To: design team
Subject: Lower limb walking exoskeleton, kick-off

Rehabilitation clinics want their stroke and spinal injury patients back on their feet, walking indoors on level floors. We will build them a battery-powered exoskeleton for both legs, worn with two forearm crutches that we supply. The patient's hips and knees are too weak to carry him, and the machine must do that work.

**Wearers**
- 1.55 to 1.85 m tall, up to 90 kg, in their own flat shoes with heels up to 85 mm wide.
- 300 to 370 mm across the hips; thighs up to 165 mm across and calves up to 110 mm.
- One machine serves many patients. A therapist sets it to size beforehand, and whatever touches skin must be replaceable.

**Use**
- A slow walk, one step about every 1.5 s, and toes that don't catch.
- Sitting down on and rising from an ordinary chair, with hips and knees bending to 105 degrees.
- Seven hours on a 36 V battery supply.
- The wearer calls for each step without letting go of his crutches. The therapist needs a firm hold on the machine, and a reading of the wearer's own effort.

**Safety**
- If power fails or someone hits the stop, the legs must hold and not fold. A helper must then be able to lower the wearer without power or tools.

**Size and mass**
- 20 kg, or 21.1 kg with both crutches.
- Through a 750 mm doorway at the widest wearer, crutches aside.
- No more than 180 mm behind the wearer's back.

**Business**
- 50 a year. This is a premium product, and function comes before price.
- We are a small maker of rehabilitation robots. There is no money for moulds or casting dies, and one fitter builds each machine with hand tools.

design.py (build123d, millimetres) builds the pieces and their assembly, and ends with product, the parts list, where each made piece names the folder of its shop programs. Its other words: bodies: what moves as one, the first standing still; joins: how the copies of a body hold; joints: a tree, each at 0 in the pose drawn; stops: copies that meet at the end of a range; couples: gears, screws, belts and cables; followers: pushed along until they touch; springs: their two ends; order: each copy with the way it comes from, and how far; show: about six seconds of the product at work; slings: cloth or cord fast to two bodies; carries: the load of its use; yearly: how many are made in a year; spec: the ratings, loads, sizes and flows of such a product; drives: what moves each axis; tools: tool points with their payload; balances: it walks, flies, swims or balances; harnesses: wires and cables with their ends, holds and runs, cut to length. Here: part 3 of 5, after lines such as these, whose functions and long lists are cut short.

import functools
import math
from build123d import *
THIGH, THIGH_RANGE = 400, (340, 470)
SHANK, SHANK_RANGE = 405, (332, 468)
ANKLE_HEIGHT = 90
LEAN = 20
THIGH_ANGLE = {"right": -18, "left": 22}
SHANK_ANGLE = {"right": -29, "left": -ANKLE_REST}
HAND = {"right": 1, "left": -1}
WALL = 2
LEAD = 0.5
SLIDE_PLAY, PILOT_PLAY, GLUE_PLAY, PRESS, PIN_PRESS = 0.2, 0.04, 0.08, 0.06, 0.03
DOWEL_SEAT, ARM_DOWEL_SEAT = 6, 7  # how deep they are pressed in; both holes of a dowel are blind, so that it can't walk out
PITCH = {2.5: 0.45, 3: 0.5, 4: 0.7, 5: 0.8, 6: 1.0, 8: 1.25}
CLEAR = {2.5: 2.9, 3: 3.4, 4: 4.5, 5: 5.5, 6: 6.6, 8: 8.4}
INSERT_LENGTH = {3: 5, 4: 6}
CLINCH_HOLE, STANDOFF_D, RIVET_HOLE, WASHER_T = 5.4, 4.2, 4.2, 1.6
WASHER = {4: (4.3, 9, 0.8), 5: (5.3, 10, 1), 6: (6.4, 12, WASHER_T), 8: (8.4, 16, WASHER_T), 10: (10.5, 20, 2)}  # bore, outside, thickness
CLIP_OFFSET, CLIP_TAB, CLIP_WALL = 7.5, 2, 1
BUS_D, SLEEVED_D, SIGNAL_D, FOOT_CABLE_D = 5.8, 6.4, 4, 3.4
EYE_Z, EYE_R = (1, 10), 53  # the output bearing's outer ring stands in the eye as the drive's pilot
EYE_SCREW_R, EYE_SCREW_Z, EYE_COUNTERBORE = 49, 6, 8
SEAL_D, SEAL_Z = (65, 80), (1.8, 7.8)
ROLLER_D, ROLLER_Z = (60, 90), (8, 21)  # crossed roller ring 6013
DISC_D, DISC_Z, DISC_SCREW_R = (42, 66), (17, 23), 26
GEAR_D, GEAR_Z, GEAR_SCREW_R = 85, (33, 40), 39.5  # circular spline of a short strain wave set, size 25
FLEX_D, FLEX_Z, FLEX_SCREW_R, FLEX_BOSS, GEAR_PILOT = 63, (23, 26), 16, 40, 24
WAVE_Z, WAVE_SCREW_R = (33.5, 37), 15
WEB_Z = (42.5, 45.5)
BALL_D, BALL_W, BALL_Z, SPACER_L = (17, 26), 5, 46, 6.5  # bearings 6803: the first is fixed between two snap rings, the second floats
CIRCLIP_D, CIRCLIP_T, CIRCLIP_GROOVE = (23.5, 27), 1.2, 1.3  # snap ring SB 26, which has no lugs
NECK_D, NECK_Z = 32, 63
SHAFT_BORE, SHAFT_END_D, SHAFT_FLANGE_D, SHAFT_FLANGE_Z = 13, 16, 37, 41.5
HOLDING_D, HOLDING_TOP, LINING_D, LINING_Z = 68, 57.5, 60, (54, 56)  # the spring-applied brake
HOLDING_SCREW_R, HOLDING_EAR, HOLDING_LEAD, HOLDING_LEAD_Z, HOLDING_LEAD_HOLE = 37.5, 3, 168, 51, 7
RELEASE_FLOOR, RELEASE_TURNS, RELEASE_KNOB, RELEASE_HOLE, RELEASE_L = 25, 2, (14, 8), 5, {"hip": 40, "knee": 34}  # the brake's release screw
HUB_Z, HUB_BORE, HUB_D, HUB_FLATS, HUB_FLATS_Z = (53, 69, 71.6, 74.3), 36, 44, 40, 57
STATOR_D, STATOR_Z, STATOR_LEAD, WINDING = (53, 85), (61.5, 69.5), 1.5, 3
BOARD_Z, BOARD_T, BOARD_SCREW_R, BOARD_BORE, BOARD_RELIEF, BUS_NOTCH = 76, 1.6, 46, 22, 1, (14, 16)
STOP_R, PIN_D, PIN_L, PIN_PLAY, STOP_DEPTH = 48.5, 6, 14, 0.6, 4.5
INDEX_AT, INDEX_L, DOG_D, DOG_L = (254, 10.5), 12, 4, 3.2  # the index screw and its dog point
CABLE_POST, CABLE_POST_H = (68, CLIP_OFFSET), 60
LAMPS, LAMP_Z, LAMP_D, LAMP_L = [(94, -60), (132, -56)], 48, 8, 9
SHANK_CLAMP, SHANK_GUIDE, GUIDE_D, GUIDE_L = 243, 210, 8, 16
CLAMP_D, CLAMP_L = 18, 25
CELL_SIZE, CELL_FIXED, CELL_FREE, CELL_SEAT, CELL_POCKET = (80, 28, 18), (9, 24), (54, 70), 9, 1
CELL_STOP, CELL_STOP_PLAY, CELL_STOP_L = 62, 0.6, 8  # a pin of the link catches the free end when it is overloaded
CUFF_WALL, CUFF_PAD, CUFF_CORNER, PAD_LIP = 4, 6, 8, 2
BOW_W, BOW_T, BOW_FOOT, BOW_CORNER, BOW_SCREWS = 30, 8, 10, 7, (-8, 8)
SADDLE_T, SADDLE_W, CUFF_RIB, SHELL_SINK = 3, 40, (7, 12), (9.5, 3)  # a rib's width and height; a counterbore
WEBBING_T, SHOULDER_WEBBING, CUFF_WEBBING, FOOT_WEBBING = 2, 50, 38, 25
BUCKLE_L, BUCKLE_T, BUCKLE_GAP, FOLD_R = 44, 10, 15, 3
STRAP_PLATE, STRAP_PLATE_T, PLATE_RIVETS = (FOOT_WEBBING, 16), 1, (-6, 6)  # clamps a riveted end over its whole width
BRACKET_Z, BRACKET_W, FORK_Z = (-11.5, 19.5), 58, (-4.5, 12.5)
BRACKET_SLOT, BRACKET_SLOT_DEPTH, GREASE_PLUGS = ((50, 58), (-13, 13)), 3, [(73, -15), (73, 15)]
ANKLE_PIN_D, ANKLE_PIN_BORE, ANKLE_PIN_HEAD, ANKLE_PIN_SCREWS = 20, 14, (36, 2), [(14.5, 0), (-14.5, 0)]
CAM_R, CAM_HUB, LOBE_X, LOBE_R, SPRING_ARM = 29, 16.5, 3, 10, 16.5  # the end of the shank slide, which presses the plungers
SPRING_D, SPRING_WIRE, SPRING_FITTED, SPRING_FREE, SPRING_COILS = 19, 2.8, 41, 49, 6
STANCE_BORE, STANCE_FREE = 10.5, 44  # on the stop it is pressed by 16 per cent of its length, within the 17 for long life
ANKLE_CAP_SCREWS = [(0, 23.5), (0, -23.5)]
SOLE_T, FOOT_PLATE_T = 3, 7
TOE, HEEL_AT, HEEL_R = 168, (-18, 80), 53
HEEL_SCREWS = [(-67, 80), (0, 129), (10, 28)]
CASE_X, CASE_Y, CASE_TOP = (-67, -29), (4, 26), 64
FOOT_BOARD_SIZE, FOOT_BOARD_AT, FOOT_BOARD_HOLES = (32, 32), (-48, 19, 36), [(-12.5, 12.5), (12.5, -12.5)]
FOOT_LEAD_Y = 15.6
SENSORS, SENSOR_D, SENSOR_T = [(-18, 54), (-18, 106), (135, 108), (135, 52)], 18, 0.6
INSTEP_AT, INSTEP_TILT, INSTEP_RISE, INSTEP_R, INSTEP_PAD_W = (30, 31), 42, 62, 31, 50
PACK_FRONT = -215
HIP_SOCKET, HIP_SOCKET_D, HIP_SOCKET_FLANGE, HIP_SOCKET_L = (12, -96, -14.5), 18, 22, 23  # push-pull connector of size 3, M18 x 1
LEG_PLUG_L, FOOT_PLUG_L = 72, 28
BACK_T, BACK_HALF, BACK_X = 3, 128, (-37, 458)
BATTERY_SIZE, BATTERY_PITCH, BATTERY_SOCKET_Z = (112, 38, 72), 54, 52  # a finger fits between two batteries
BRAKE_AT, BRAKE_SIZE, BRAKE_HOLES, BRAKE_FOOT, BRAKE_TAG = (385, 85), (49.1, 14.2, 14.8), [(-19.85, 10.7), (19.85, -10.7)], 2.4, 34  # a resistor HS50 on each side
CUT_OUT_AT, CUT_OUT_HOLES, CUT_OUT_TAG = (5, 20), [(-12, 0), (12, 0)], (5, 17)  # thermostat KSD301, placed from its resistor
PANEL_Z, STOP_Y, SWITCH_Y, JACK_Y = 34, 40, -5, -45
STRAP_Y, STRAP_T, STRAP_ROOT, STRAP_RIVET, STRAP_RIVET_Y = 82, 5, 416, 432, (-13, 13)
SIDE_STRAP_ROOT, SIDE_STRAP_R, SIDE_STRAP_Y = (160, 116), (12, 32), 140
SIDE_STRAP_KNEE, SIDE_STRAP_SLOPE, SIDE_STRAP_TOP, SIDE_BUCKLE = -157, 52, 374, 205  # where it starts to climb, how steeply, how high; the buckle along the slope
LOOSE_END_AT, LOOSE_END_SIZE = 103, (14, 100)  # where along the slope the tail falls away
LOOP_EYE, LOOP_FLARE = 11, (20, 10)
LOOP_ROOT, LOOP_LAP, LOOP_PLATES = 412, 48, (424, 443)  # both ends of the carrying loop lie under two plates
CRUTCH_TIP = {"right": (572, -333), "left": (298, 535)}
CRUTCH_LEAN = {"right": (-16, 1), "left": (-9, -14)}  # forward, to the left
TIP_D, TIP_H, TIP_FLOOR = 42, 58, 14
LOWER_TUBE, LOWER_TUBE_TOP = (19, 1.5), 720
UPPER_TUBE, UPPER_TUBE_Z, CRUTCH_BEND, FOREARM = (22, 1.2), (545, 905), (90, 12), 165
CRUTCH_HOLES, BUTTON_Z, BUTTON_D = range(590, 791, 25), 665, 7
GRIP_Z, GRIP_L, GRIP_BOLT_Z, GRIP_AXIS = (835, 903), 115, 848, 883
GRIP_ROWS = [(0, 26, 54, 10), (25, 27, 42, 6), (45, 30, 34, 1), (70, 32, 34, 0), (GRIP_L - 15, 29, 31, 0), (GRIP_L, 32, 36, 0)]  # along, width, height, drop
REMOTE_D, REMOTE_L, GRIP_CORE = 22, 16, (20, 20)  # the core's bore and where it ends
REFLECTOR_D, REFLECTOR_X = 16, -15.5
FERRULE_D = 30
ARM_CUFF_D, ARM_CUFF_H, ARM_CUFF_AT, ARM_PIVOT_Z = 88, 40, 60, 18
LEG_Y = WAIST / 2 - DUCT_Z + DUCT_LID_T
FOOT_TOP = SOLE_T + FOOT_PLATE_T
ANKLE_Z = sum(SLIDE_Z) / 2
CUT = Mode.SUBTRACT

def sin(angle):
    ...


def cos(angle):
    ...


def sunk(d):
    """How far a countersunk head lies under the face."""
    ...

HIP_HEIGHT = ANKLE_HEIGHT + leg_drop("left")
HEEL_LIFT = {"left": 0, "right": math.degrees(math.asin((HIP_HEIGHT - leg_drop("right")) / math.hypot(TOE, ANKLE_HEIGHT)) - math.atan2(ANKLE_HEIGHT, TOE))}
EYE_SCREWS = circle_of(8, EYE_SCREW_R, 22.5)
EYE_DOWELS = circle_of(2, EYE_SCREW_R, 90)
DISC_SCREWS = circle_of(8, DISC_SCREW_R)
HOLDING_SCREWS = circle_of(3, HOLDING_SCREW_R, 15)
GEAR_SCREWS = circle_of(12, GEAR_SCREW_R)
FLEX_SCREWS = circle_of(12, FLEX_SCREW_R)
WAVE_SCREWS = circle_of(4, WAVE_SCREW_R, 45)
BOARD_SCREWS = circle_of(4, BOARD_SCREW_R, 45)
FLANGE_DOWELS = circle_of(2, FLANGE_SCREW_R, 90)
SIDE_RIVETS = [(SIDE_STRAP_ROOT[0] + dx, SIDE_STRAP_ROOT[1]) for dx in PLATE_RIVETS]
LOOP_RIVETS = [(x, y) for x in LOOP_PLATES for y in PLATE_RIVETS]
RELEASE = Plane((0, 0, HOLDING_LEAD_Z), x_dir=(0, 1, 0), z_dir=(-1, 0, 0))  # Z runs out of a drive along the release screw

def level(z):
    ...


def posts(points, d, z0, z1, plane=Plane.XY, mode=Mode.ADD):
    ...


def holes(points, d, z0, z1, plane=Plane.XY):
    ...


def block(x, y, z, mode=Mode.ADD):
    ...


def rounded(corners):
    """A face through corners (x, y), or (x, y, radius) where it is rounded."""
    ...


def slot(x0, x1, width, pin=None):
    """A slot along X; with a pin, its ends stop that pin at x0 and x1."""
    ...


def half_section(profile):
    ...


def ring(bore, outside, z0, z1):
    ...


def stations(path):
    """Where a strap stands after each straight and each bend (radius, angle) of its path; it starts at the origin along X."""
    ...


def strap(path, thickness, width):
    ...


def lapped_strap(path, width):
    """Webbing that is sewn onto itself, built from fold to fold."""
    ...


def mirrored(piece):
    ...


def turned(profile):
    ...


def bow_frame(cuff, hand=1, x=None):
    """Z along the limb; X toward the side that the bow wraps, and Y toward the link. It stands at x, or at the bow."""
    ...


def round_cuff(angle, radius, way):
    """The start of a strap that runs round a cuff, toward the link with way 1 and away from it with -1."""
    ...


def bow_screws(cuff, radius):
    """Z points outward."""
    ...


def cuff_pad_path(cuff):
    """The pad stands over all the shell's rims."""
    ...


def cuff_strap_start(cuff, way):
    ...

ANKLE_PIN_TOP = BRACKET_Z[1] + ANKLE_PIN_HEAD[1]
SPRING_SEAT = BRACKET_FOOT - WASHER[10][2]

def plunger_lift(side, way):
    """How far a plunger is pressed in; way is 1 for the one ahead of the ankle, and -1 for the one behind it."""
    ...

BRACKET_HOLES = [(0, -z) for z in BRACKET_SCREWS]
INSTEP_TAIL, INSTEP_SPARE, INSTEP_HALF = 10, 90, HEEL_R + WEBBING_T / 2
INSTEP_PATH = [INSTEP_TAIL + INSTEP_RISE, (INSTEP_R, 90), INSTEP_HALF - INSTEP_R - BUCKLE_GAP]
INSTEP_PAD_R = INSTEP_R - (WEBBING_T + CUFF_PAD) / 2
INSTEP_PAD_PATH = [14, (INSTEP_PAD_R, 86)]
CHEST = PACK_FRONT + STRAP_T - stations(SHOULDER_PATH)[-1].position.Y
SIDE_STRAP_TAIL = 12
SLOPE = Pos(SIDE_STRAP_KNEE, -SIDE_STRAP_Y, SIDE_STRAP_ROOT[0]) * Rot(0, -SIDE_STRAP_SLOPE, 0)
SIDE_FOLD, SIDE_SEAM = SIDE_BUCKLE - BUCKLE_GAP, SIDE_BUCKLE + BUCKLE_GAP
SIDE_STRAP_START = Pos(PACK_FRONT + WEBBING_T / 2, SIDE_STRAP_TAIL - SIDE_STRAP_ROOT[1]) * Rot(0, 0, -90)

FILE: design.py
SIDE_STRAP_PATH = [SIDE_STRAP_Y - SIDE_STRAP_R[0] - SIDE_STRAP_ROOT[1] + SIDE_STRAP_TAIL, (SIDE_STRAP_R[0], 90), -PACK_FRONT]
CHEST_STRAP_START = Pos(SIDE_STRAP_KNEE, -SIDE_STRAP_Y)
CHEST_STRAP_PATH = [CHEST + WEBBING_T / 2 - SIDE_STRAP_KNEE - SIDE_STRAP_R[1], (SIDE_STRAP_R[1], 90), SIDE_STRAP_Y - SIDE_STRAP_R[1] - STRAP_Y + SHOULDER_WEBBING / 2]


def on_slope(along, across):
    x, _, z = (SLOPE * Pos(along, 0, across)).position
    return x, z


def climbing_view(x, z, end):
    """A strap seen from the side: level at the height z from x to the slope, and along that to its end."""
    half, edges = FOOT_WEBBING / 2, []
    for way in (-1, 1):
        corner = (z - SIDE_STRAP_ROOT[0] + way * half * (1 - cos(SIDE_STRAP_SLOPE))) / sin(SIDE_STRAP_SLOPE)
        edges.append([(x, z + way * half), (*on_slope(corner, way * half), 30 + way * math.copysign(half, x)), on_slope(end, way * half)])
    return rounded(edges[0] + edges[1][::-1])


def side_strap_view():
    return climbing_view(PACK_FRONT - 5, SIDE_STRAP_ROOT[0], SIDE_FOLD)


def chest_strap_view():
    return climbing_view(CHEST + 20, SIDE_STRAP_TOP, SIDE_SEAM)


def loose_end_view():
    """The side strap's tail comes back down the slope, and then hangs plumb."""
    half, (width, length) = FOOT_WEBBING / 2, LOOSE_END_SIZE
    with BuildSketch() as face:
        add(rounded([on_slope(SIDE_FOLD, half), on_slope(SIDE_FOLD, -half), on_slope(LOOSE_END_AT, -half), on_slope(LOOSE_END_AT, half)]))
        with Locations(Pos(*on_slope(LOOSE_END_AT, 0)) * Rot(0, 0, LEAN)):
            Circle(half)
            RectangleRounded(width, length, 4, align=(Align.CENTER, Align.MAX))
    return face.sketch


@functools.cache
def make_right_side_strap():
    """Runs from the back plate under the arm, and through the ladder lock of the harness buckle."""
    with BuildPart() as part:
        add(SIDE_STRAP_START * strap(SIDE_STRAP_PATH, WEBBING_T, 2 * BACK_X[1]))
        extrude(Plane.XZ * side_strap_view(), LEG_Y, mode=Mode.INTERSECT)
        add(SLOPE * Pos(SIDE_FOLD, 0) * strap([(FOLD_R, -180)], WEBBING_T, FOOT_WEBBING))
        extrude(Plane.XZ.offset(SIDE_STRAP_Y + 2 * FOLD_R) * loose_end_view(), WEBBING_T / 2, both=True)
        holes([(-y, z) for z, y in SIDE_RIVETS], RIVET_HOLE, PACK_FRONT, PACK_FRONT + WEBBING_T, Plane.YZ)
    return part.part


def make_left_side_strap():
    return mirrored(make_right_side_strap())


@functools.cache
def make_right_chest_strap():
    """Carries the harness buckle from the end of the shoulder strap."""
    with BuildPart() as part:
        add(CHEST_STRAP_START * strap(CHEST_STRAP_PATH, WEBBING_T, 2 * BACK_X[1]))
        extrude(Plane.XZ * chest_strap_view(), LEG_Y, mode=Mode.INTERSECT)
    return part.part


def make_left_chest_strap():
    return mirrored(make_right_chest_strap())


LOOP_SIDE = (LOOP_EYE * cos(LOOP_FLARE[1]) - WEBBING_T / 2 - LOOP_FLARE[0] * (1 - cos(LOOP_FLARE[1]))) / sin(LOOP_FLARE[1])
LOOP_PATH = [LOOP_LAP, LOOP_FLARE, LOOP_SIDE, (LOOP_EYE, -180 - 2 * LOOP_FLARE[1]), LOOP_SIDE, LOOP_FLARE, LOOP_LAP]
LOOP_HOLES = [(x - LOOP_ROOT, y) for x, y in LOOP_RIVETS]


def make_carrying_loop():
    """A length of webbing, folded double and box-stitched where its ends lie together."""
    with BuildPart() as part:
        add(lapped_strap(LOOP_PATH, FOOT_WEBBING))
        holes(LOOP_HOLES, RIVET_HOLE, -2 * WEBBING_T, 2 * WEBBING_T, Plane.XZ)
    return part.part

# ======== Crutch: Z up its shaft from the tip, X forward

CRUTCH_KNEE = Pos(-CRUTCH_BEND[0], 0, UPPER_TUBE_Z[1]) * Rot(0, -CRUTCH_BEND[1], 0) * Pos(CRUTCH_BEND[0], 0, 0)
CRUTCH_TOP = CRUTCH_KNEE * Pos(0, 0, FOREARM)
SOCKET_BOLT_Z = -18
CRUTCH_BOLTS = [(0, GRIP_BOLT_Z), tuple((CRUTCH_TOP * Pos(0, 0, SOCKET_BOLT_Z)).position)[::2]]


def make_upper_crutch_tube():
    d, wall = UPPER_TUBE
    with BuildPart() as part:
        with BuildLine():
            Line((0, 0, UPPER_TUBE_Z[0]), (0, 0, UPPER_TUBE_Z[1]))
            TangentArc((0, 0, UPPER_TUBE_Z[1]), CRUTCH_KNEE.position, tangent=(0, 0, 1))
            Line(CRUTCH_KNEE.position, CRUTCH_TOP.position)
        with BuildSketch(level(UPPER_TUBE_Z[0])):
            Circle(d / 2)
            Circle(d / 2 - wall, mode=CUT)
        sweep()
        holes([(0, z) for z in CRUTCH_HOLES], BUTTON_D, 0, d, Plane.YZ)
        holes(CRUTCH_BOLTS, CLEAR[5], -d, d, Plane.XZ)
    return part.part


def make_lower_crutch_tube():
    d, wall = LOWER_TUBE
    with BuildPart() as part:
        add(ring(d - 2 * wall, d, TIP_FLOOR, LOWER_TUBE_TOP))
        holes([(0, BUTTON_Z)], BUTTON_D, 0, d, Plane.YZ)
    return part.part


COLLAR_PROFILE = [(LOWER_TUBE[0] + 0.2, -10, LEAD), (28, -10, 2), (28, 16, 2), (UPPER_TUBE[0] + 0.2, 16, LEAD), (UPPER_TUBE[0] + 0.2, 0), (LOWER_TUBE[0] + 0.2, 0)]


def make_crutch_collar():
    return turned(COLLAR_PROFILE)


def cross_bolt_seats(z):
    holes([(0, z)], CLEAR[5], -FERRULE_D, FERRULE_D, Plane.XZ)
    for way in (-1, 1):
        holes([(0, z)], 11, way * (FERRULE_D / 2 - 1), way * FERRULE_D, Plane.XZ)


def make_crutch_grip():
    """It deepens toward its root; the thumb switch sits in its end."""
    axis = [(0, GRIP_AXIS)]
    with BuildPart() as part:
        for x, width, height, drop in GRIP_ROWS:
            with BuildSketch(Plane.YZ.offset(x)):
                with Locations((0, GRIP_AXIS - drop)):
                    Ellipse(width / 2, height / 2)
        loft()
        revolve(half_section([(0, GRIP_Z[0]), (FERRULE_D, GRIP_Z[0], 2), (FERRULE_D, GRIP_Z[1], 2), (0, GRIP_Z[1])]), Axis.Z)
        posts(axis, REFLECTOR_D + 2, REFLECTOR_X, 0, Plane.YZ)
        holes([(0, 0)], UPPER_TUBE[0] + 0.3, *GRIP_Z)
        holes(axis, *GRIP_CORE, GRIP_L, Plane.YZ)
        holes(axis, REMOTE_D + 0.2, GRIP_L - REMOTE_L - 1, GRIP_L, Plane.YZ)
        holes(axis, REMOTE_D + 1.4, GRIP_L - 7, GRIP_L - 3, Plane.YZ)
        cross_bolt_seats(GRIP_BOLT_Z)
    return part.part


def make_cuff_socket():
    with BuildPart() as part:
        revolve(half_section([(0, -36), (FERRULE_D, -36, 2), (FERRULE_D, 5, 3), (0, 5)]), Axis.Z)
        with BuildSketch(Plane.XZ):
            SlotCenterPoint((0, ARM_PIVOT_Z / 2), (0, ARM_PIVOT_Z), 20)
        extrude(amount=7, both=True)
        holes([(0, 0)], UPPER_TUBE[0] + 0.3, -36, 0)
        holes([(0, ARM_PIVOT_Z)], CLEAR[5], -7, 7, Plane.XZ)
        cross_bolt_seats(SOCKET_BOLT_Z)
    return part.part


def make_forearm_cuff():
    """Its origin is the pivot."""
    with BuildPart() as part:
        with BuildSketch(Plane.XZ):
            add(slot(0, 20, 22))
        extrude(amount=FERRULE_D / 2 - 1, both=True)
        block((-12, 12), (-7.2, 7.2), (-12, 12), CUT)
        posts([(ARM_CUFF_AT, 0)], ARM_CUFF_D, -ARM_CUFF_H / 2, ARM_CUFF_H / 2)
        holes([(ARM_CUFF_AT, 0)], ARM_CUFF_D - 6, -ARM_CUFF_H, ARM_CUFF_H)
        block((ARM_CUFF_AT, 2 * ARM_CUFF_AT), (-12, 12), (-ARM_CUFF_H, ARM_CUFF_H), CUT)
        holes([(0, 0)], CLEAR[5], -FERRULE_D, FERRULE_D, Plane.XZ)
    return part.part


# ======== Bought parts

def hex_socket(d, top, depth):
    with BuildSketch(level(top - depth)) as key:
        RegularPolygon(d / 2, 6, major_radius=False)
    extrude(key.sketch, depth, mode=CUT)


def make_cap_screw(d, length):
    head, key = {3: (5.5, 2.5), 4: (7, 3), 5: (8.5, 4), 6: (10, 5), 8: (13, 6)}[d]
    with BuildPart() as part:
        revolve(half_section([(0, -length), (d, -length, d / 10), (d, 0), (head, 0), (head, d, d / 10), (0, d)]), Axis.Z)
        hex_socket(key, d, d / 2)
    return part.part


def make_button_screw(d, length):
    head, key = {3: (5.7, 2), 4: (7.6, 2.5), 5: (9.5, 3), 6: (10.5, 4)}[d]
    high = 0.55 * d
    with BuildPart() as part:
        revolve(half_section([(0, -length), (d, -length, d / 10), (d, 0), (head, 0), (head, 0.15 * high), (0.85 * head, 0.5 * high), (0.45 * head, high), (0, high)]), Axis.Z)
        hex_socket(key, high, 0.6 * high)
    return part.part


def make_countersunk_screw(d, length):
    with BuildPart() as part:
        revolve(half_section([(0, -length), (d, -length, d / 10), (d, -0.62 * d), (2.24 * d, 0), (0, 0)]), Axis.Z)
        hex_socket({3: 2, 4: 2.5, 5: 3, 6: 4}[d], 0, 0.4 * d)
    return part.part


def make_tapping_screw():
    return turned([(0, -6.5), (0.4, -6.5), (2.2, -4.7), (2.2, 0), (4.2, 0), (4.2, 1.8, 0.7), (0, 1.8)])


def make_shoulder_screw():
    with BuildPart() as part:
        revolve(half_section([(0, -8.5), (6, -8.5, LEAD), (6, 0), (GUIDE_D, 0), (GUIDE_D, GUIDE_L), (13, GUIDE_L), (13, GUIDE_L + 5.5, LEAD), (0, GUIDE_L + 5.5)]), Axis.Z)
        hex_socket(4, GUIDE_L + 5.5, 3)
    return part.part


def make_clamp_screw():
    with BuildPart() as part:
        revolve(half_section([(0, -CLAMP_L), (8, -CLAMP_L, 0.8), (8, 0), (CLAMP_D, 0), (CLAMP_D, 1.5, LEAD), (14, 1.5), (11.5, 3.2), (7, 4.4), (0, 4.4)]), Axis.Z)
        hex_socket(5, 4.4, 3)
    return part.part


def make_index_screw():
    with BuildPart() as part:
        revolve(half_section([(0, -INDEX_L), (DOG_D, -INDEX_L, 0.3), (DOG_D, DOG_L - INDEX_L), (6, DOG_L - INDEX_L, LEAD), (6, 0, LEAD), (0, 0)]), Axis.Z)
        hex_socket(3, 0, 3.5)
    return part.part


def make_stud():
    return turned([(0, 0), (5, 0), (5, 12, 0.6), (0, 12)])


def make_thumb_screw():
    return turned([(0, -8), (4, -8, 0.4), (4, 0), (8, 0), (8, 6), (16, 6, 0.4), (16, 9.5, 0.4), (0, 9.5)])


def make_dowel(d, length):
    return turned([(0, 0), (d, 0, d / 10), (d, length, d / 10), (0, length)])


def make_rivet(grip):
    return turned([(0, -grip - 2.4), (4, -grip - 1.8), (7, -grip), (4, -grip), (4, 0), (7, 0), (4, 1.8), (0, 2.4)])


def make_washer(d):
    bore, outside, thick = WASHER[d]
    return ring(bore, outside, 0, thick)


def make_insert(d):
    return ring(d, d + 1, -INSERT_LENGTH[d], 0)


def make_nut(d, flats, height):
    with BuildPart() as part:
        with BuildSketch():
            RegularPolygon(flats / 2, 6, major_radius=False)
            Circle(d / 2, mode=CUT)
        extrude(amount=height)
    return part.part


def make_lock_nut(d):
    flats, high, collar, top = {3: (5.5, 2.4, 5.2, 4), 5: (8, 4.7, 7.5, 6.2)}[d]
    with BuildPart() as part:
        add(make_nut(d, flats, high))
        add(turned([(d, high), (collar, high), (collar, top, LEAD), (d, top)]))
    return part.part


def make_clinch_nut():
    return turned([(4, -0.9), (CLINCH_HOLE, -0.9), (CLINCH_HOLE, 0), (7.9, 0), (7.9, 2), (4, 2)])


def make_cable_post():
    with BuildPart() as part:
        with BuildSketch():
            RegularPolygon(2.75, 6, major_radius=False)
        extrude(amount=CABLE_POST_H)
        posts([(0, 0)], 3, -6, 0)
        holes([(0, 0)], 3, CABLE_POST_H - 8, CABLE_POST_H)
    return part.part


def make_p_clip(d):
    """Its screw stands at the origin, and the cable runs along X."""
    eye = [(-CLIP_OFFSET, d / 2 + CLIP_WALL)]
    with BuildPart() as part:
        block((-3.5, 3.5), (-CLIP_OFFSET, 3.5), (0, CLIP_TAB))
        posts(eye, d + 2 * CLIP_WALL, -3.5, 3.5, Plane.YZ)
        holes(eye, d, -3.5, 3.5, Plane.YZ)
        holes([(0, 0)], 3.2, 0, CLIP_TAB)
    return part.part


def make_roller_inner_ring():
    (z0, z1), mid = ROLLER_Z, sum(ROLLER_Z) / 2
    return turned([(ROLLER_D[0], z0, 0.6), (72, z0), (72, mid - 3), (78, mid), (72, mid + 3), (72, z1), (ROLLER_D[0], z1, 0.6)])


def make_roller_outer_ring():
    (z0, z1), mid = ROLLER_Z, sum(ROLLER_Z) / 2
    return turned([(ROLLER_D[1], z0, 0.6), (74.1, z0), (74.1, mid - 2), (78.1, mid), (74.1, mid + 2), (74.1, z1), (ROLLER_D[1], z1, 0.6)])


def make_ball_inner_ring():
    return turned([(BALL_D[0], 0, 0.3), (19.9, 0), (19.9, BALL_W), (BALL_D[0], BALL_W, 0.3)])


def make_ball_outer_ring():
    return turned([(23, 0), (BALL_D[1], 0, 0.3), (BALL_D[1], BALL_W, 0.3), (23, BALL_W), (23, BALL_W - 0.3), (20, BALL_W - 0.3), (20, 0.3), (23, 0.3)])


def make_circlip():
    with BuildPart() as part:
        add(ring(*CIRCLIP_D, 0, CIRCLIP_T))
        block((0, CIRCLIP_D[1]), (-3, 3), (0, CIRCLIP_T), CUT)
    return part.part


def make_brake_body():
    """Magnet, springs, armature and cover; its bore is centred on the housing's neck."""
    z0, (z1, z2) = WEB_Z[1], LINING_Z
    with BuildPart() as part:
        revolve(half_section([(NECK_D + 0.1, z0, LEAD), (HOLDING_D, z0), (HOLDING_D, HOLDING_TOP, LEAD), (HUB_D + 2, HOLDING_TOP), (HUB_D + 2, z2 + 0.05), (LINING_D + 1, z2 + 0.05),
                              (LINING_D + 1, z1 - 0.05), (HUB_D + 2, z1 - 0.05), (HUB_D + 2, HUB_Z[0] - 1), (NECK_D + 0.1, HUB_Z[0] - 1)]), Axis.Z)
        with BuildSketch(level(z0)):
            for screw in HOLDING_SCREWS:
                SlotCenterPoint(Vector(screw) * 0.9, screw, 7)
        extrude(amount=HOLDING_EAR)
        holes(HOLDING_SCREWS, CLEAR[3], z0, z0 + HOLDING_EAR)
        holes([(0, 0)], 4, RELEASE_FLOOR, HOLDING_D, RELEASE)
    return part.part


def make_release_screw(length):
    """The brake's own release, which needs no power: turned in by hand, its cone wedges the armature back, so that the joint first slips and then swings free."""
    knob, high = RELEASE_KNOB
    return turned([(0, 0), (4, 0, 1.4), (4, length - high), (knob, length - high, LEAD), (knob, length, 1), (0, length)])


def make_brake_disc():
    with BuildSketch() as bore:
        Circle(HUB_D / 2 + 0.2)
        Rectangle(HUB_FLATS + PILOT_PLAY, HUB_FLATS + PILOT_PLAY, mode=Mode.INTERSECT)
    with BuildPart() as part:
        with BuildSketch(level(LINING_Z[0])):
            Circle(LINING_D / 2)
            add(bore.sketch, mode=CUT)
        extrude(amount=LINING_Z[1] - LINING_Z[0])
    return part.part


def make_stance_spring(pressed):
    return ring(STANCE_BORE, SPRING_D, 0, SPRING_FITTED - pressed)


def make_lip_seal():
    (bore, outside), (z0, z1) = SEAL_D, SEAL_Z
    return turned([(bore + 3, z0), (outside, z0, 0.4), (outside, z1), (outside - 3, z1), (outside - 3, z0 + 1.5), (bore + 5, z0 + 1.5), (bore + 4, z1 - 1), (bore + 1, z1 - 1), (bore - 0.2, z1 - 2)])


def make_circular_spline():
    with BuildPart() as part:
        revolve(half_section([(FLEX_D + 0.2, GEAR_Z[0]), (GEAR_D - 0.02, GEAR_Z[0]), (GEAR_D - 0.02, GEAR_Z[1], LEAD), (FLEX_D + 0.2, GEAR_Z[1])]), Axis.Z)
        holes(GEAR_SCREWS, CLEAR[3], *GEAR_Z)
    return part.part


def make_flexspline():
    z0, z1 = FLEX_Z
    with BuildPart() as part:
        revolve(half_section([(GEAR_PILOT, z0), (40, z0), (40, z0 + 0.6), (FLEX_D, z0 + 0.6), (FLEX_D, GEAR_Z[1]), (FLEX_D - 1.2, GEAR_Z[1]),
                              (FLEX_D - 1.2, z0 + 1.2), (40, z0 + 1.2), (40, z1), (GEAR_PILOT, z1)]), Axis.Z)
        holes(FLEX_SCREWS, CLEAR[4], *FLEX_Z)
    return part.part


def make_wave_generator():
    z0, z1 = WAVE_Z
    with BuildPart() as part:
        revolve(half_section([(GEAR_PILOT, z0), (FLEX_D - 1.4, z0, 0.3), (FLEX_D - 1.4, GEAR_Z[1], 0.3), (SHAFT_FLANGE_D + 1, GEAR_Z[1]), (SHAFT_FLANGE_D + 1, z1), (GEAR_PILOT, z1, LEAD)]), Axis.Z)
        holes(WAVE_SCREWS, CLEAR[3], *WAVE_Z)
    return part.part


def make_stator():
    (bore, outside), (z0, z1) = STATOR_D, STATOR_Z
    return turned([(bore, z0), (bore + 4, z0), (bore + 4, z0 - WINDING, 1), (outside - 4, z0 - WINDING, 1), (outside - 4, z0), (outside - GLUE_PLAY, z0),
                   (outside - GLUE_PLAY, z1), (outside - 4, z1), (outside - 4, z1 + WINDING, 1), (bore + 4, z1 + WINDING, 1), (bore + 4, z1), (bore, z1)])


def make_magnet_ring(bore, outside, z0, z1):
    return turned([(bore, z0, 0.4), (outside, z0), (outside, z1), (bore, z1, 0.4)])


def make_load_cell():
    """Its fixed end lies on z = 0, and the cuff's bow under its free end. It measures along Y, the way the limb pushes."""
    length, width, height = CELL_SIZE
    with BuildPart() as part:
        with BuildSketch(Plane.XZ):
            add(rounded([(0, 0), (32, 0), (32, -1.5), (length, -1.5), (length, -height), (47, -height), (47, 1.5 - height), (0, 1.5 - height)]))
        extrude(amount=width / 2, both=True)
        extrude(slot(37.5, 41.5, 10), -height, mode=CUT)
        holes([(x, 0) for x in CELL_FIXED], CLEAR[5], 0, -height)
        holes([(x, 0) for x in CELL_FIXED], 9.5, -CELL_SEAT, -height)
        holes([(x, 0) for x in CELL_FREE], 5, 0, -height)
        holes([(CELL_STOP, 0)], PIN_D + CELL_STOP_PLAY, 0, -height)
    return part.part


def make_force_sensor():
    return turned([(0, 0), (SENSOR_D, 0), (SENSOR_D, SENSOR_T), (0, SENSOR_T)])


def make_lamp():
    with BuildPart() as part:
        posts([(0, 0)], LAMP_D + 5, 0, 7)
        fillet(part.edges().sort_by(Axis.Z)[-1], 5.5)
        posts([(0, 0)], LAMP_D, -LAMP_L, 0)
    return part.part


def make_buckle(width, bars=(1,)):
    """The webbing runs along X, and is that wide along Z. One strap is sewn on at -X; the other folds toward -Y round the ladder lock's bar."""
    across = (-width / 2 - 0.5, width / 2 + 0.5)
    with BuildPart() as part:
        with BuildSketch(Plane.XZ):
            RectangleRounded(BUCKLE_L, width + 8, 4)
            with GridLocations(0, width + 20, 1, 2):
                Circle(10, mode=CUT)
        extrude(amount=BUCKLE_T / 2, both=True)
        chamfer(part.faces().filter_by(Axis.Y).edges(), 1)
        block((-BUCKLE_GAP, -BUCKLE_L), (-WEBBING_T / 2, WEBBING_T / 2), across, CUT)
        for way in bars:
            block((way * (BUCKLE_GAP - FOLD_R - 1.5), way * BUCKLE_L), (-BUCKLE_T, WEBBING_T / 2), across, CUT)
            posts([(way * BUCKLE_GAP, -FOLD_R)], 2 * FOLD_R - WEBBING_T - 0.1, *across)
        for way in (-1, 1):
            block((8, 9), (way * (BUCKLE_T / 2 - 1), way * BUCKLE_T), (-width, width), CUT)
    return part.part


def make_leg_socket():
    return turned([(0, -HIP_SOCKET_L), (HIP_SOCKET_D, -HIP_SOCKET_L), (HIP_SOCKET_D, 0), (HIP_SOCKET_FLANGE, 0), (HIP_SOCKET_FLANGE, 2, 0.4),
                   (15, 2), (15, -3), (15.8, -3), (15.8, -5.5), (15, -5.5), (15, -13.5), (0, -13.5)])


def make_leg_plug():
    return turned([(0, -13), (15, -13, LEAD), (15, -5), (15.6, -3.1), (15, -3.1), (15, 2), (17, 2, LEAD), (17, 12), (18, 13), (18, 32), (16, 33), (16, 45, 1), (12, 45), (8, LEG_PLUG_L), (0, LEG_PLUG_L)])


def make_sensor_socket():
    return turned([(0, -8), (8, -8), (8, 0), (11, 0), (11, 2), (8, 2), (8, 8), (0, 8)])


def make_sensor_plug():
    return turned([(8, 2), (10.5, 2, LEAD), (10.5, 11, LEAD), (9, 11), (9, 20), (5.5, FOOT_PLUG_L), (0, FOOT_PLUG_L), (0, 8), (8, 8)])


def make_grommet():
    return turned([(FOOT_CABLE_D, -WALL - 1), (8.5, -WALL - 1), (8.5, -WALL), (7, -WALL), (7, 0), (10, 0), (10, 1.5), (6, 8), (FOOT_CABLE_D, 8)])


def make_battery():
    with BuildPart() as part:
        Box(*BATTERY_SIZE, align=(Align.CENTER, Align.CENTER, Align.MIN))
        fillet(part.edges(), 4)
        with Locations((BATTERY_SIZE[0] / 2, 0, BATTERY_SOCKET_Z)):
            Box(2, 14, 9)
    return part.part


def make_brake_resistor():
    length, width, height = BRAKE_SIZE
    with BuildPart() as part:
        Box(*BRAKE_SIZE, align=(Align.CENTER, Align.CENTER, Align.MIN))
        chamfer(part.edges().filter_by(Axis.X).group_by(Axis.Z)[-1], 3)
        for x, y in BRAKE_HOLES:
            block((x - 4.7, x + 4.7), (0, math.copysign(14, y)), (0, BRAKE_FOOT))
        block((-BRAKE_TAG - 2, BRAKE_TAG + 2), (-1.5, 1.5), (height / 2 - 1, height / 2))
        holes(BRAKE_HOLES, 3.2, 0, BRAKE_FOOT)
    return part.part


def make_cut_out():
    x, top = CUT_OUT_TAG
    with BuildPart() as part:
        extrude(slot(CUT_OUT_HOLES[0][0], CUT_OUT_HOLES[1][0], 7), 1)
        posts([(0, 0)], 16, 0, 11)
        for way in (-1, 1):
            block((way * x - 0.4, way * x + 0.4), (-2.4, 2.4), (11, top))
        holes(CUT_OUT_HOLES, 3.2, 0, 1)
    return part.part


def make_thumb_switch():
    """One key starts a step or a move, and the other halts."""
    with BuildPart() as part:
        revolve(half_section([(0, -REMOTE_L), (REMOTE_D, -REMOTE_L, LEAD), (REMOTE_D, -6.5), (REMOTE_D + 1, -3.1), (REMOTE_D, -3.1), (REMOTE_D, 0), (28, 0), (28, 3, 1.5), (0, 3)]), Axis.Z)
        posts([(-5.5, 0), (5.5, 0)], 9, 3, 4.5)
    return part.part


def make_reflector():
    return turned([(0, 0), (REFLECTOR_D, 0), (REFLECTOR_D, 2, LEAD), (0, 2)])


def make_stop_button():
    return turned([(0, -32), (15, -32), (15, -12), (16, -12), (16, 0), (22, 0), (22, 3), (13, 3), (13, 8), (30, 8), (30, 17, 3), (0, 17)])


def make_rocker_switch():
    with BuildPart() as part:
        block((-10.5, 10.5), (-7.5, 7.5), (0, 2))
        block((-9.5, 9.5), (-6.35, 6.35), (-11, 0))
        block((-3.9, 3.9), (-2.4, 2.4), (-17.1, -11))
        extrude(Plane.XZ * rounded([(-8.3, 2), (8.3, 2), (8.3, 5.1), (-8.3, 3)]), 5, both=True)
    return part.part


def make_charging_socket():
    return turned([(0, -13), (6.5, -13), (6.5, -8), (8, -8), (8, 0), (10, 0), (10, 2), (5.6, 2), (5.6, -8), (0, -8)])


def make_crutch_tip():
    return turned([(0, 0), (TIP_D, 0, 3), (TIP_D, 12), (30, 30), (26, TIP_H, 1), (LOWER_TUBE[0] - 0.4, TIP_H), (LOWER_TUBE[0] - 0.4, TIP_FLOOR), (0, TIP_FLOOR)])


def make_snap_button():
    """A button on a V spring that lies inside the lower tube."""
    r = LOWER_TUBE[0] / 2 - LOWER_TUBE[1] - 0.85
    with BuildPart() as part:
        extrude(Plane.XZ * rounded([(r, 5), (r, -5), (0, -40), (-r, -5), (-r, 0), (0.6 - r, 0), (0.6 - r, -5), (0, -37), (r - 0.6, -5), (r - 0.6, 5)]), 3.5, both=True)
        posts([(0, 0)], BUTTON_D - 0.1, r, UPPER_TUBE[0] / 2 + 2, Plane.YZ)
    return part.part


# ======== Where the links stand

HERE = Location()
FLIP = Rot(180, 0, 0)
UP, DOWN = (0, 0, 1), (0, 0, -1)
TRUNK = Pos(0, 0, HIP_HEIGHT) * Rot(0, LEAN, 0)
PACK = TRUNK * Plane((PACK_FRONT, 0, 0), x_dir=(0, 0, 1), z_dir=(-1, 0, 0)).location
PANEL = PACK * Pos(BACK_X[1], 0, PANEL_Z)


def facing(origin, z_dir, x_dir=None):
    return Plane(origin, x_dir=x_dir, z_dir=z_dir).location


def link_frame(origin, angle, side):
    return facing(origin, (0, -HAND[side], 0), (sin(angle), 0, -cos(angle)))


PELVIS = {side: link_frame((0, -HAND[side] * LEG_Y, HIP_HEIGHT), -LEAN, side) for side in HAND}
HIP = {side: link_frame(PELVIS[side].position, THIGH_ANGLE[side], side) for side in HAND}
KNEE = {side: HIP[side] * Pos(THIGH, 0) * Rot(0, 0, 180) for side in HAND}
SHIN = {side: link_frame(KNEE[side].position, SHANK_ANGLE[side], side) for side in HAND}
ANKLE = {side: SHIN[side] * Pos(SHANK, 0) for side in HAND}
BRACKET = {side: link_frame(ANKLE[side].position, -HEEL_LIFT[side], side) for side in HAND}
FOOT = {side: Pos(ANKLE[side].position) * Rot(0, HEEL_LIFT[side], 0) * Pos(0, 0, -ANKLE_HEIGHT) for side in HAND}
CRUTCH = {side: Pos(*CRUTCH_TIP[side], (TIP_D / 2 - 3) * sin(math.hypot(*CRUTCH_LEAN[side]))) * Rot(-CRUTCH_LEAN[side][1], CRUTCH_LEAN[side][0], 0) for side in HAND}


def point(frame, x=0, y=0, z=0):
    return list((frame * Pos(x, y, z)).position)


def heading(frame, way=UP):
    return list(((frame * Pos(*way)).position - frame.position).normalized())


def at(points, z, turn=HERE, hand=1):
    return [Pos(x, hand * y, z) * turn for x, y in points]


# ======== The order of assembly

# Screws that go into metal are set with medium thread locker, all but those of the three settings and the pack's shell screws; no join says so
PLACES, BODIES, JOINS, NAMED = {}, {"pack": []}, [], {}


class Bench:
    """A sub-assembly. It notes each copy's place and body, and the way it comes in."""

    def __init__(self, name, body, frame):
        self.name, self.steps = name, []
        self.on(body, frame)

    def on(self, body, frame):
        self.body, self.frame = body, frame

    def place(self, piece, place=HERE, body=None):
        PLACES.setdefault(piece, []).append(self.frame * place)
        name = f"{piece}-{len(PLACES[piece])}"
        BODIES.setdefault(body or self.body, []).append(name)
        return name

    def step(self, names, way, travel):
        self.steps.append({"put": names, "from": heading(self.frame, way), "travel": travel} if self.steps else {"put": names})

    def put(self, piece, place=HERE, way=UP, travel=100, body=None, join=None):
        return self.put_all(piece, [place], way, travel, body, join)[0]

    def put_all(self, piece, places, way=None, travel=30, body=None, join=None):
        """Without a way, each comes in along its own Z."""
        names = [self.place(piece, place, body) for place in places]
        ways = [tuple(round(v, 6) for v in way or heading(place)) for place in places]
        for one in dict.fromkeys(ways):
            self.step([name for name, own in zip(names, ways) if own == one], one, travel)
        JOINS.extend([name, *join] for name in names if join)
        return names

    def round_corner(self, *moves):
        """The last step comes in by these moves, counted from its place outward."""
        self.steps[-1] = {"put": self.steps[-1]["put"], "path": [list((self.frame * Pos(*move)).position - self.frame.position) for move in moves]}

    def lay(self, piece, place=HERE):
        """Webbing is threaded into place."""
        name = self.place(piece, place)
        self.steps.append({"put": [name], "in_place": "threaded"})
        return name

    def take(self, other, way=UP, travel=100):
        self.steps.append({"group": other.name, "steps": other.steps})
        first = not any("put" in step for step in self.steps)
        self.steps.append({"put": ["@" + other.name]} | ({} if first else {"from": heading(self.frame, way), "travel": travel}))


def fit_input_bearing(bench, z, way, rotor):
    bench.step([bench.place("Input bearing outer ring", Pos(0, 0, z)), bench.place("Input bearing inner ring", Pos(0, 0, z), rotor)], way, 70)


def build_drive(joint, frame, case, output_frame, output):
    rotor = f"{joint} rotor"
    bench = Bench(f"{joint} drive", case, frame)
    housing = bench.put("Drive housing")
    bench.put("Circlip", Pos(0, 0, BALL_Z + BALL_W), DOWN)
    fit_input_bearing(bench, BALL_Z, DOWN, rotor)
    bench.put("Circlip", Pos(0, 0, BALL_Z - CIRCLIP_T), DOWN)
    shaft = bench.put("Input shaft", way=DOWN, body=rotor)
    bench.put("Bearing spacer", Pos(0, 0, BALL_Z + BALL_W), body=rotor)
    fit_input_bearing(bench, BALL_Z + BALL_W + SPACER_L, UP, rotor)
    bench.put("Bearing spacer", Pos(0, 0, HUB_Z[1] - SPACER_L), body=rotor)
    brake = bench.place("Brake body")
    bench.step([brake, bench.place("Brake disc", body=rotor)], UP, 70)
    bench.put_all("Button screw M3x8", at(HOLDING_SCREWS, WEB_Z[1] + HOLDING_EAR), travel=50)
    hub = bench.put("Rotor hub", body=rotor, join=(shaft, "press"))
    magnets = bench.put("Motor rotor", body=rotor, join=(hub, "glue"))
    bench.put("Motor encoder ring", body=rotor, join=(hub, "glue"))
    stator = bench.put("Motor stator", join=(housing, "glue"))
    bench.put("Circular spline", way=DOWN)
    bench.put_all("Cap screw M3x12", at(GEAR_SCREWS, GEAR_Z[0], FLIP), travel=50)
    wave = bench.put("Wave generator", way=DOWN, body=rotor)
    bench.put_all("Button screw M3x8", at(WAVE_SCREWS, WAVE_Z[0], FLIP), travel=50, body=rotor)

    out = Bench(f"{joint} output", output, output_frame)
    flange = out.put("Output flange")
    tube = out.put("Cable tube", join=(flange, "glue"))
    out.put_all("Dowel 4x12", at(FLANGE_DOWELS, -DOWEL_SEAT), DOWN, join=(flange, "press"))
    out.step([out.place("Output bearing inner ring"), out.place("Output bearing outer ring", body=case)], UP, 80)
    out.put("Clamp disc")
    out.put_all("Countersunk screw M3x12", at(DISC_SCREWS, DISC_Z[1] - sunk(3)), travel=70)
    flexspline = out.put("Flexspline")
    out.put_all("Gear cup screw", at(FLEX_SCREWS, FLEX_Z[1]), travel=60)

    bench.take(out, DOWN)
    board = bench.put("Servo board", Pos(0, 0, BOARD_Z))
    clipped = BOARD_SCREWS[:joint.endswith("hip")]
    clips = bench.put_all("Leg cable clip", at(clipped, BOARD_Z + BOARD_T, Rot(0, 0, -45)))
    bench.put_all("Button screw M3x10", at(clipped, BOARD_Z + BOARD_T + CLIP_TAB))
    bench.put_all("Button screw M3x8", at(BOARD_SCREWS[len(clipped):], BOARD_Z + BOARD_T))
    end = Bench(f"{joint} tube mouth", output, output_frame)
    mouth = end.put("Tube mouth", join=(tube, "glue"))
    end.put("Output encoder ring", way=DOWN, join=(mouth, "glue"))
    bench.take(end)
    NAMED[joint] = dict(stator=stator, rotor=magnets, wave=wave, flexspline=flexspline, board=board, brake=brake, clips=clips)
    return bench


def hang_drive(bench, joint, link, output_frame, output):
    """Seal, dowels and stop pin go into the link's eye; the drive goes onto it, and covers the pin's end."""
    bench.put("Lip seal", join=(link, "press"))
    pin = bench.put("Stop pin 6x14", Pos(STOP_R, 0, EYE_Z[1] - PIN_L), DOWN, join=(link, "press"))
    bench.put_all("Dowel 4x12", at(EYE_DOWELS, EYE_Z[1] - DOWEL_SEAT), join=(link, "press"))
    bench.take(build_drive(joint, bench.frame, bench.body, output_frame, output))
    bench.put_all("Cap screw M4x12", at(EYE_SCREWS, EYE_SCREW_Z, FLIP))
    NAMED[joint]["pin"] = pin


def fit_clips(bench, piece, places):
    clips = bench.put_all(piece, places, travel=60)
    bench.put_all("Button screw M3x8", [place * Pos(0, 0, CLIP_TAB) for place in places], travel=60)
    return clips


def fit_load_cell(bench, link, place):
    bench.put("Stop pin 6x14", place * Pos(CELL_STOP, 0, -CELL_STOP_L), DOWN, join=(link, "press"))
    cell = bench.put("Load cell", place, DOWN)
    bench.put_all("Cap screw M5x16", [place * Pos(x, 0, -CELL_SEAT) * FLIP for x in CELL_FIXED])
    return cell


def fit_cuff(leg, side, limb, cuff, pad, band):
    """The straps are sewn round the bars of the loose shell, which then goes onto the bow."""
    bench, bow = Bench(f"{side} {limb} cuff", leg.body, leg.frame), bow_frame(cuff, HAND[side])
    NAMED[side][f"{limb} bow"] = leg.put(f"{limb.title()} bow", bow, DOWN, 30)
    leg.put_all("Countersunk screw M5x20", [Pos(x, 0, cuff["face"] - BOW_FOOT + sunk(5)) * FLIP for x in cuff["screws"]])
    shell = bench.put(f"{side.title()} {limb} cuff")
    clasp = bow * Pos(-cuff["depth"], cuff["buckle"]) * Rot(0, 0, 90) * FLIP
    buckle = bench.put("Cuff buckle", clasp, heading(bow, (-1, 0, 0)), 20)
    inner = bench.lay(f"{band} buckle strap", bow * cuff_strap_start(cuff, -1))
    outer = pull_through(bench, f"{band} strap", bow * cuff_strap_start(cuff, 1), buckle)
    JOINS.extend([[inner, buckle, "sew"], [inner, shell, "tie"], [outer, shell, "tie"]])
    leg.take(bench, heading(bow, (-1, 0, 0)), 60)
    seats = [bow * place * FLIP for place in bow_screws(cuff, cuff["r"] - CUFF_WALL + SHELL_SINK[1])]
    leg.put_all("Washer M4", seats)
    leg.put_all("Button screw M4x10", [seat * Pos(0, 0, WASHER[4][2]) for seat in seats])
    middle, ((radius, angle),) = bow_frame(cuff, HAND[side], sum(cuff["x"]) / 2) * Rot(0, 0, sum(cuff["rims"]) / 2), cuff_pad_path(cuff)
    leg.put(pad, middle * round_cuff(-angle / 2, radius, 1), heading(middle, (-1, 0, 0)), 20, join=(shell, "glue"))


def fit_release(leg, side, joint):
    """The brake's release screw goes back in through cover and housing."""
    place = RELEASE.location * Pos(0, 0, RELEASE_FLOOR + RELEASE_TURNS * PITCH[4])
    NAMED[f"{side} {joint}"]["release"], = leg.put_all(f"{joint.title()} brake release", [place], travel=45, body=f"{side} {joint} brake release")


def fit_buckle(bench, piece, band, start, path):
    """The buckle is sewn to the end of that strap, with its ladder lock outward."""
    name, end = bench.lay(band, start), start * stations(path)[-1]
    return name, bench.put(piece, end * Pos(BUCKLE_GAP, 0) * (HERE if path[-2][1] > 0 else FLIP), heading(end, (1, 0, 0)), 12, join=(name, "sew"))


def pull_through(bench, band, start, buckle):
    """That strap is wound round the bar of the buckle's ladder lock."""
    name = bench.lay(band, start)
    JOINS.append([name, buckle, "tie"])
    return name


def fit_springs(bench, side):
    """Each bore of the bracket takes a plunger, its spring and a washer."""
    named, down = NAMED[side], (1, 0, 0)
    named["springs"], named["plungers"] = [], {}
    for way, name in ((1, "front"), (-1, "rear")):
        body, lift = f"{side} {name} plunger", plunger_lift(side, way)
        bore = facing((0, HAND[side] * way * SPRING_ARM, ANKLE_Z), down)
        named["plungers"][body] = bench.put("Ankle plunger", bore * Pos(0, 0, lift), down, body=body), lift
        top = SPRING_SEAT - SPRING_FITTED + lift
        spring = bench.put("Ankle spring" if way < 0 else "Pressed stance spring" if lift else "Stance spring", bore * Pos(0, 0, top), down)
        named["springs"].append({"copy": spring, "from": [bench.body, point(bench.frame * bore, z=SPRING_SEAT)], "to": [body, point(bench.frame * bore, z=top)]})
        bench.put("Washer M10", bore * Pos(0, 0, SPRING_SEAT), down)

def build_foot(side):
    hand, named = HAND[side], NAMED[side]
    aside = (0, -hand, 0)
    bench = Bench(f"{side} foot", f"{side} foot", BRACKET[side])
    named["bracket"] = bench.put("Ankle bracket")
    fit_springs(bench, side)
    bench.put_all("Washer M5", at(GREASE_PLUGS, BRACKET_Z[1]))
    bench.put_all("Button screw M5x6", at(GREASE_PLUGS, BRACKET_Z[1] + WASHER[5][2]))
    bench.on(bench.body, FOOT[side])
    plate = named["foot plate"] = bench.put(f"{side.title()} foot plate", way=DOWN)
    bench.put_all("Countersunk screw M6x20", at(BRACKET_HOLES, SOLE_T + sunk(6), FLIP, hand))
    heel = Bench(f"{side} heel", bench.body, bench.frame)
    cup = heel.put(f"{side.title()} heel cup")
    heel.put_all("Insert M3", at(HEEL_SCREWS, FOOT_TOP, FLIP, hand), join=(cup, "press"))
    x, y, z = FOOT_BOARD_AT
    board = facing((x, hand * y, z), aside, (hand, 0, 0))
    named["foot board"] = heel.put("Foot board", board, aside)
    heel.put_all("Tapping screw", [board * Pos(*hole, BOARD_T) for hole in FOOT_BOARD_HOLES])
    named["grommet"] = heel.put("Grommet", Pos(x, hand * FOOT_LEAD_Y, CASE_TOP), join=(cup, "snap"))
    bench.take(heel, (-1, 0, 0), 130)
    bench.put_all("Countersunk screw M3x12", at(HEEL_SCREWS, SOLE_T + sunk(3), FLIP, hand))
    named["sensors"] = bench.put_all("Force sensor", at(SENSORS, SOLE_T - 0.1, hand=hand), DOWN, join=(plate, "glue"))
    bench.put("Sole", HERE if hand > 0 else Pos(0, 0, SOLE_T) * FLIP, DOWN, join=(plate, "glue"))

    slope = Pos(INSTEP_AT[0], hand * HEEL_AT[1], INSTEP_AT[1]) * Rot(0, INSTEP_TILT - 90, 0)
    starts = [slope * turn * Pos(-INSTEP_TAIL, -INSTEP_HALF) for turn in (FLIP, HERE)[::hand]]
    inner, buckle = fit_buckle(bench, "Foot buckle", "Instep buckle strap", starts[0], INSTEP_PATH)
    straps = inner, pull_through(bench, "Instep strap", starts[1], buckle)
    plates = [start * facing((INSTEP_TAIL, -WEBBING_T / 2, 0), (0, -1, 0), UP) for start in starts]
    bench.put_all("Strap plate", plates, heading(slope, (1, 0, 0)))
    bench.put_all("Rivet 4x7", [place * Pos(x, 0, STRAP_PLATE_T) for place in plates for x in PLATE_RIVETS], travel=10)
    for name, start in zip(straps, starts):
        place = start * Pos(INSTEP_PATH[0] - INSTEP_PAD_PATH[0], INSTEP_R - INSTEP_PAD_R)
        bench.put("Instep pad", place, heading(start, (-1, 1, 0)), 20, join=(name, "glue"))
    return bench


def fit_ankle(leg, side):
    over = Pos(0, 0, 2 * ANKLE_Z) * FLIP
    foot = build_foot(side)
    foot.on(foot.body, BRACKET[side])
    slide = Bench(f"{side} shank slide", f"{side} lower shank", ANKLE[side])
    bar = NAMED[side]["shank slide"] = slide.put("Shank slide", HERE if HAND[side] > 0 else over)
    for place, way in ((HERE, DOWN), (over, UP)):
        slide.put("Ankle bush", place, way, join=(bar, "press"))
    foot.take(slide, (-1, 0, 0))
    foot.put("Ankle pin")
    foot.put_all("Button screw M3x8", at(ANKLE_PIN_SCREWS, ANKLE_PIN_TOP))
    foot.put("Ankle cap")
    foot.put_all("Button screw M3x8", at(ANKLE_CAP_SCREWS, BRACKET_Z[1] + WALL))
    leg.take(foot, (1, 0, 0), 200)
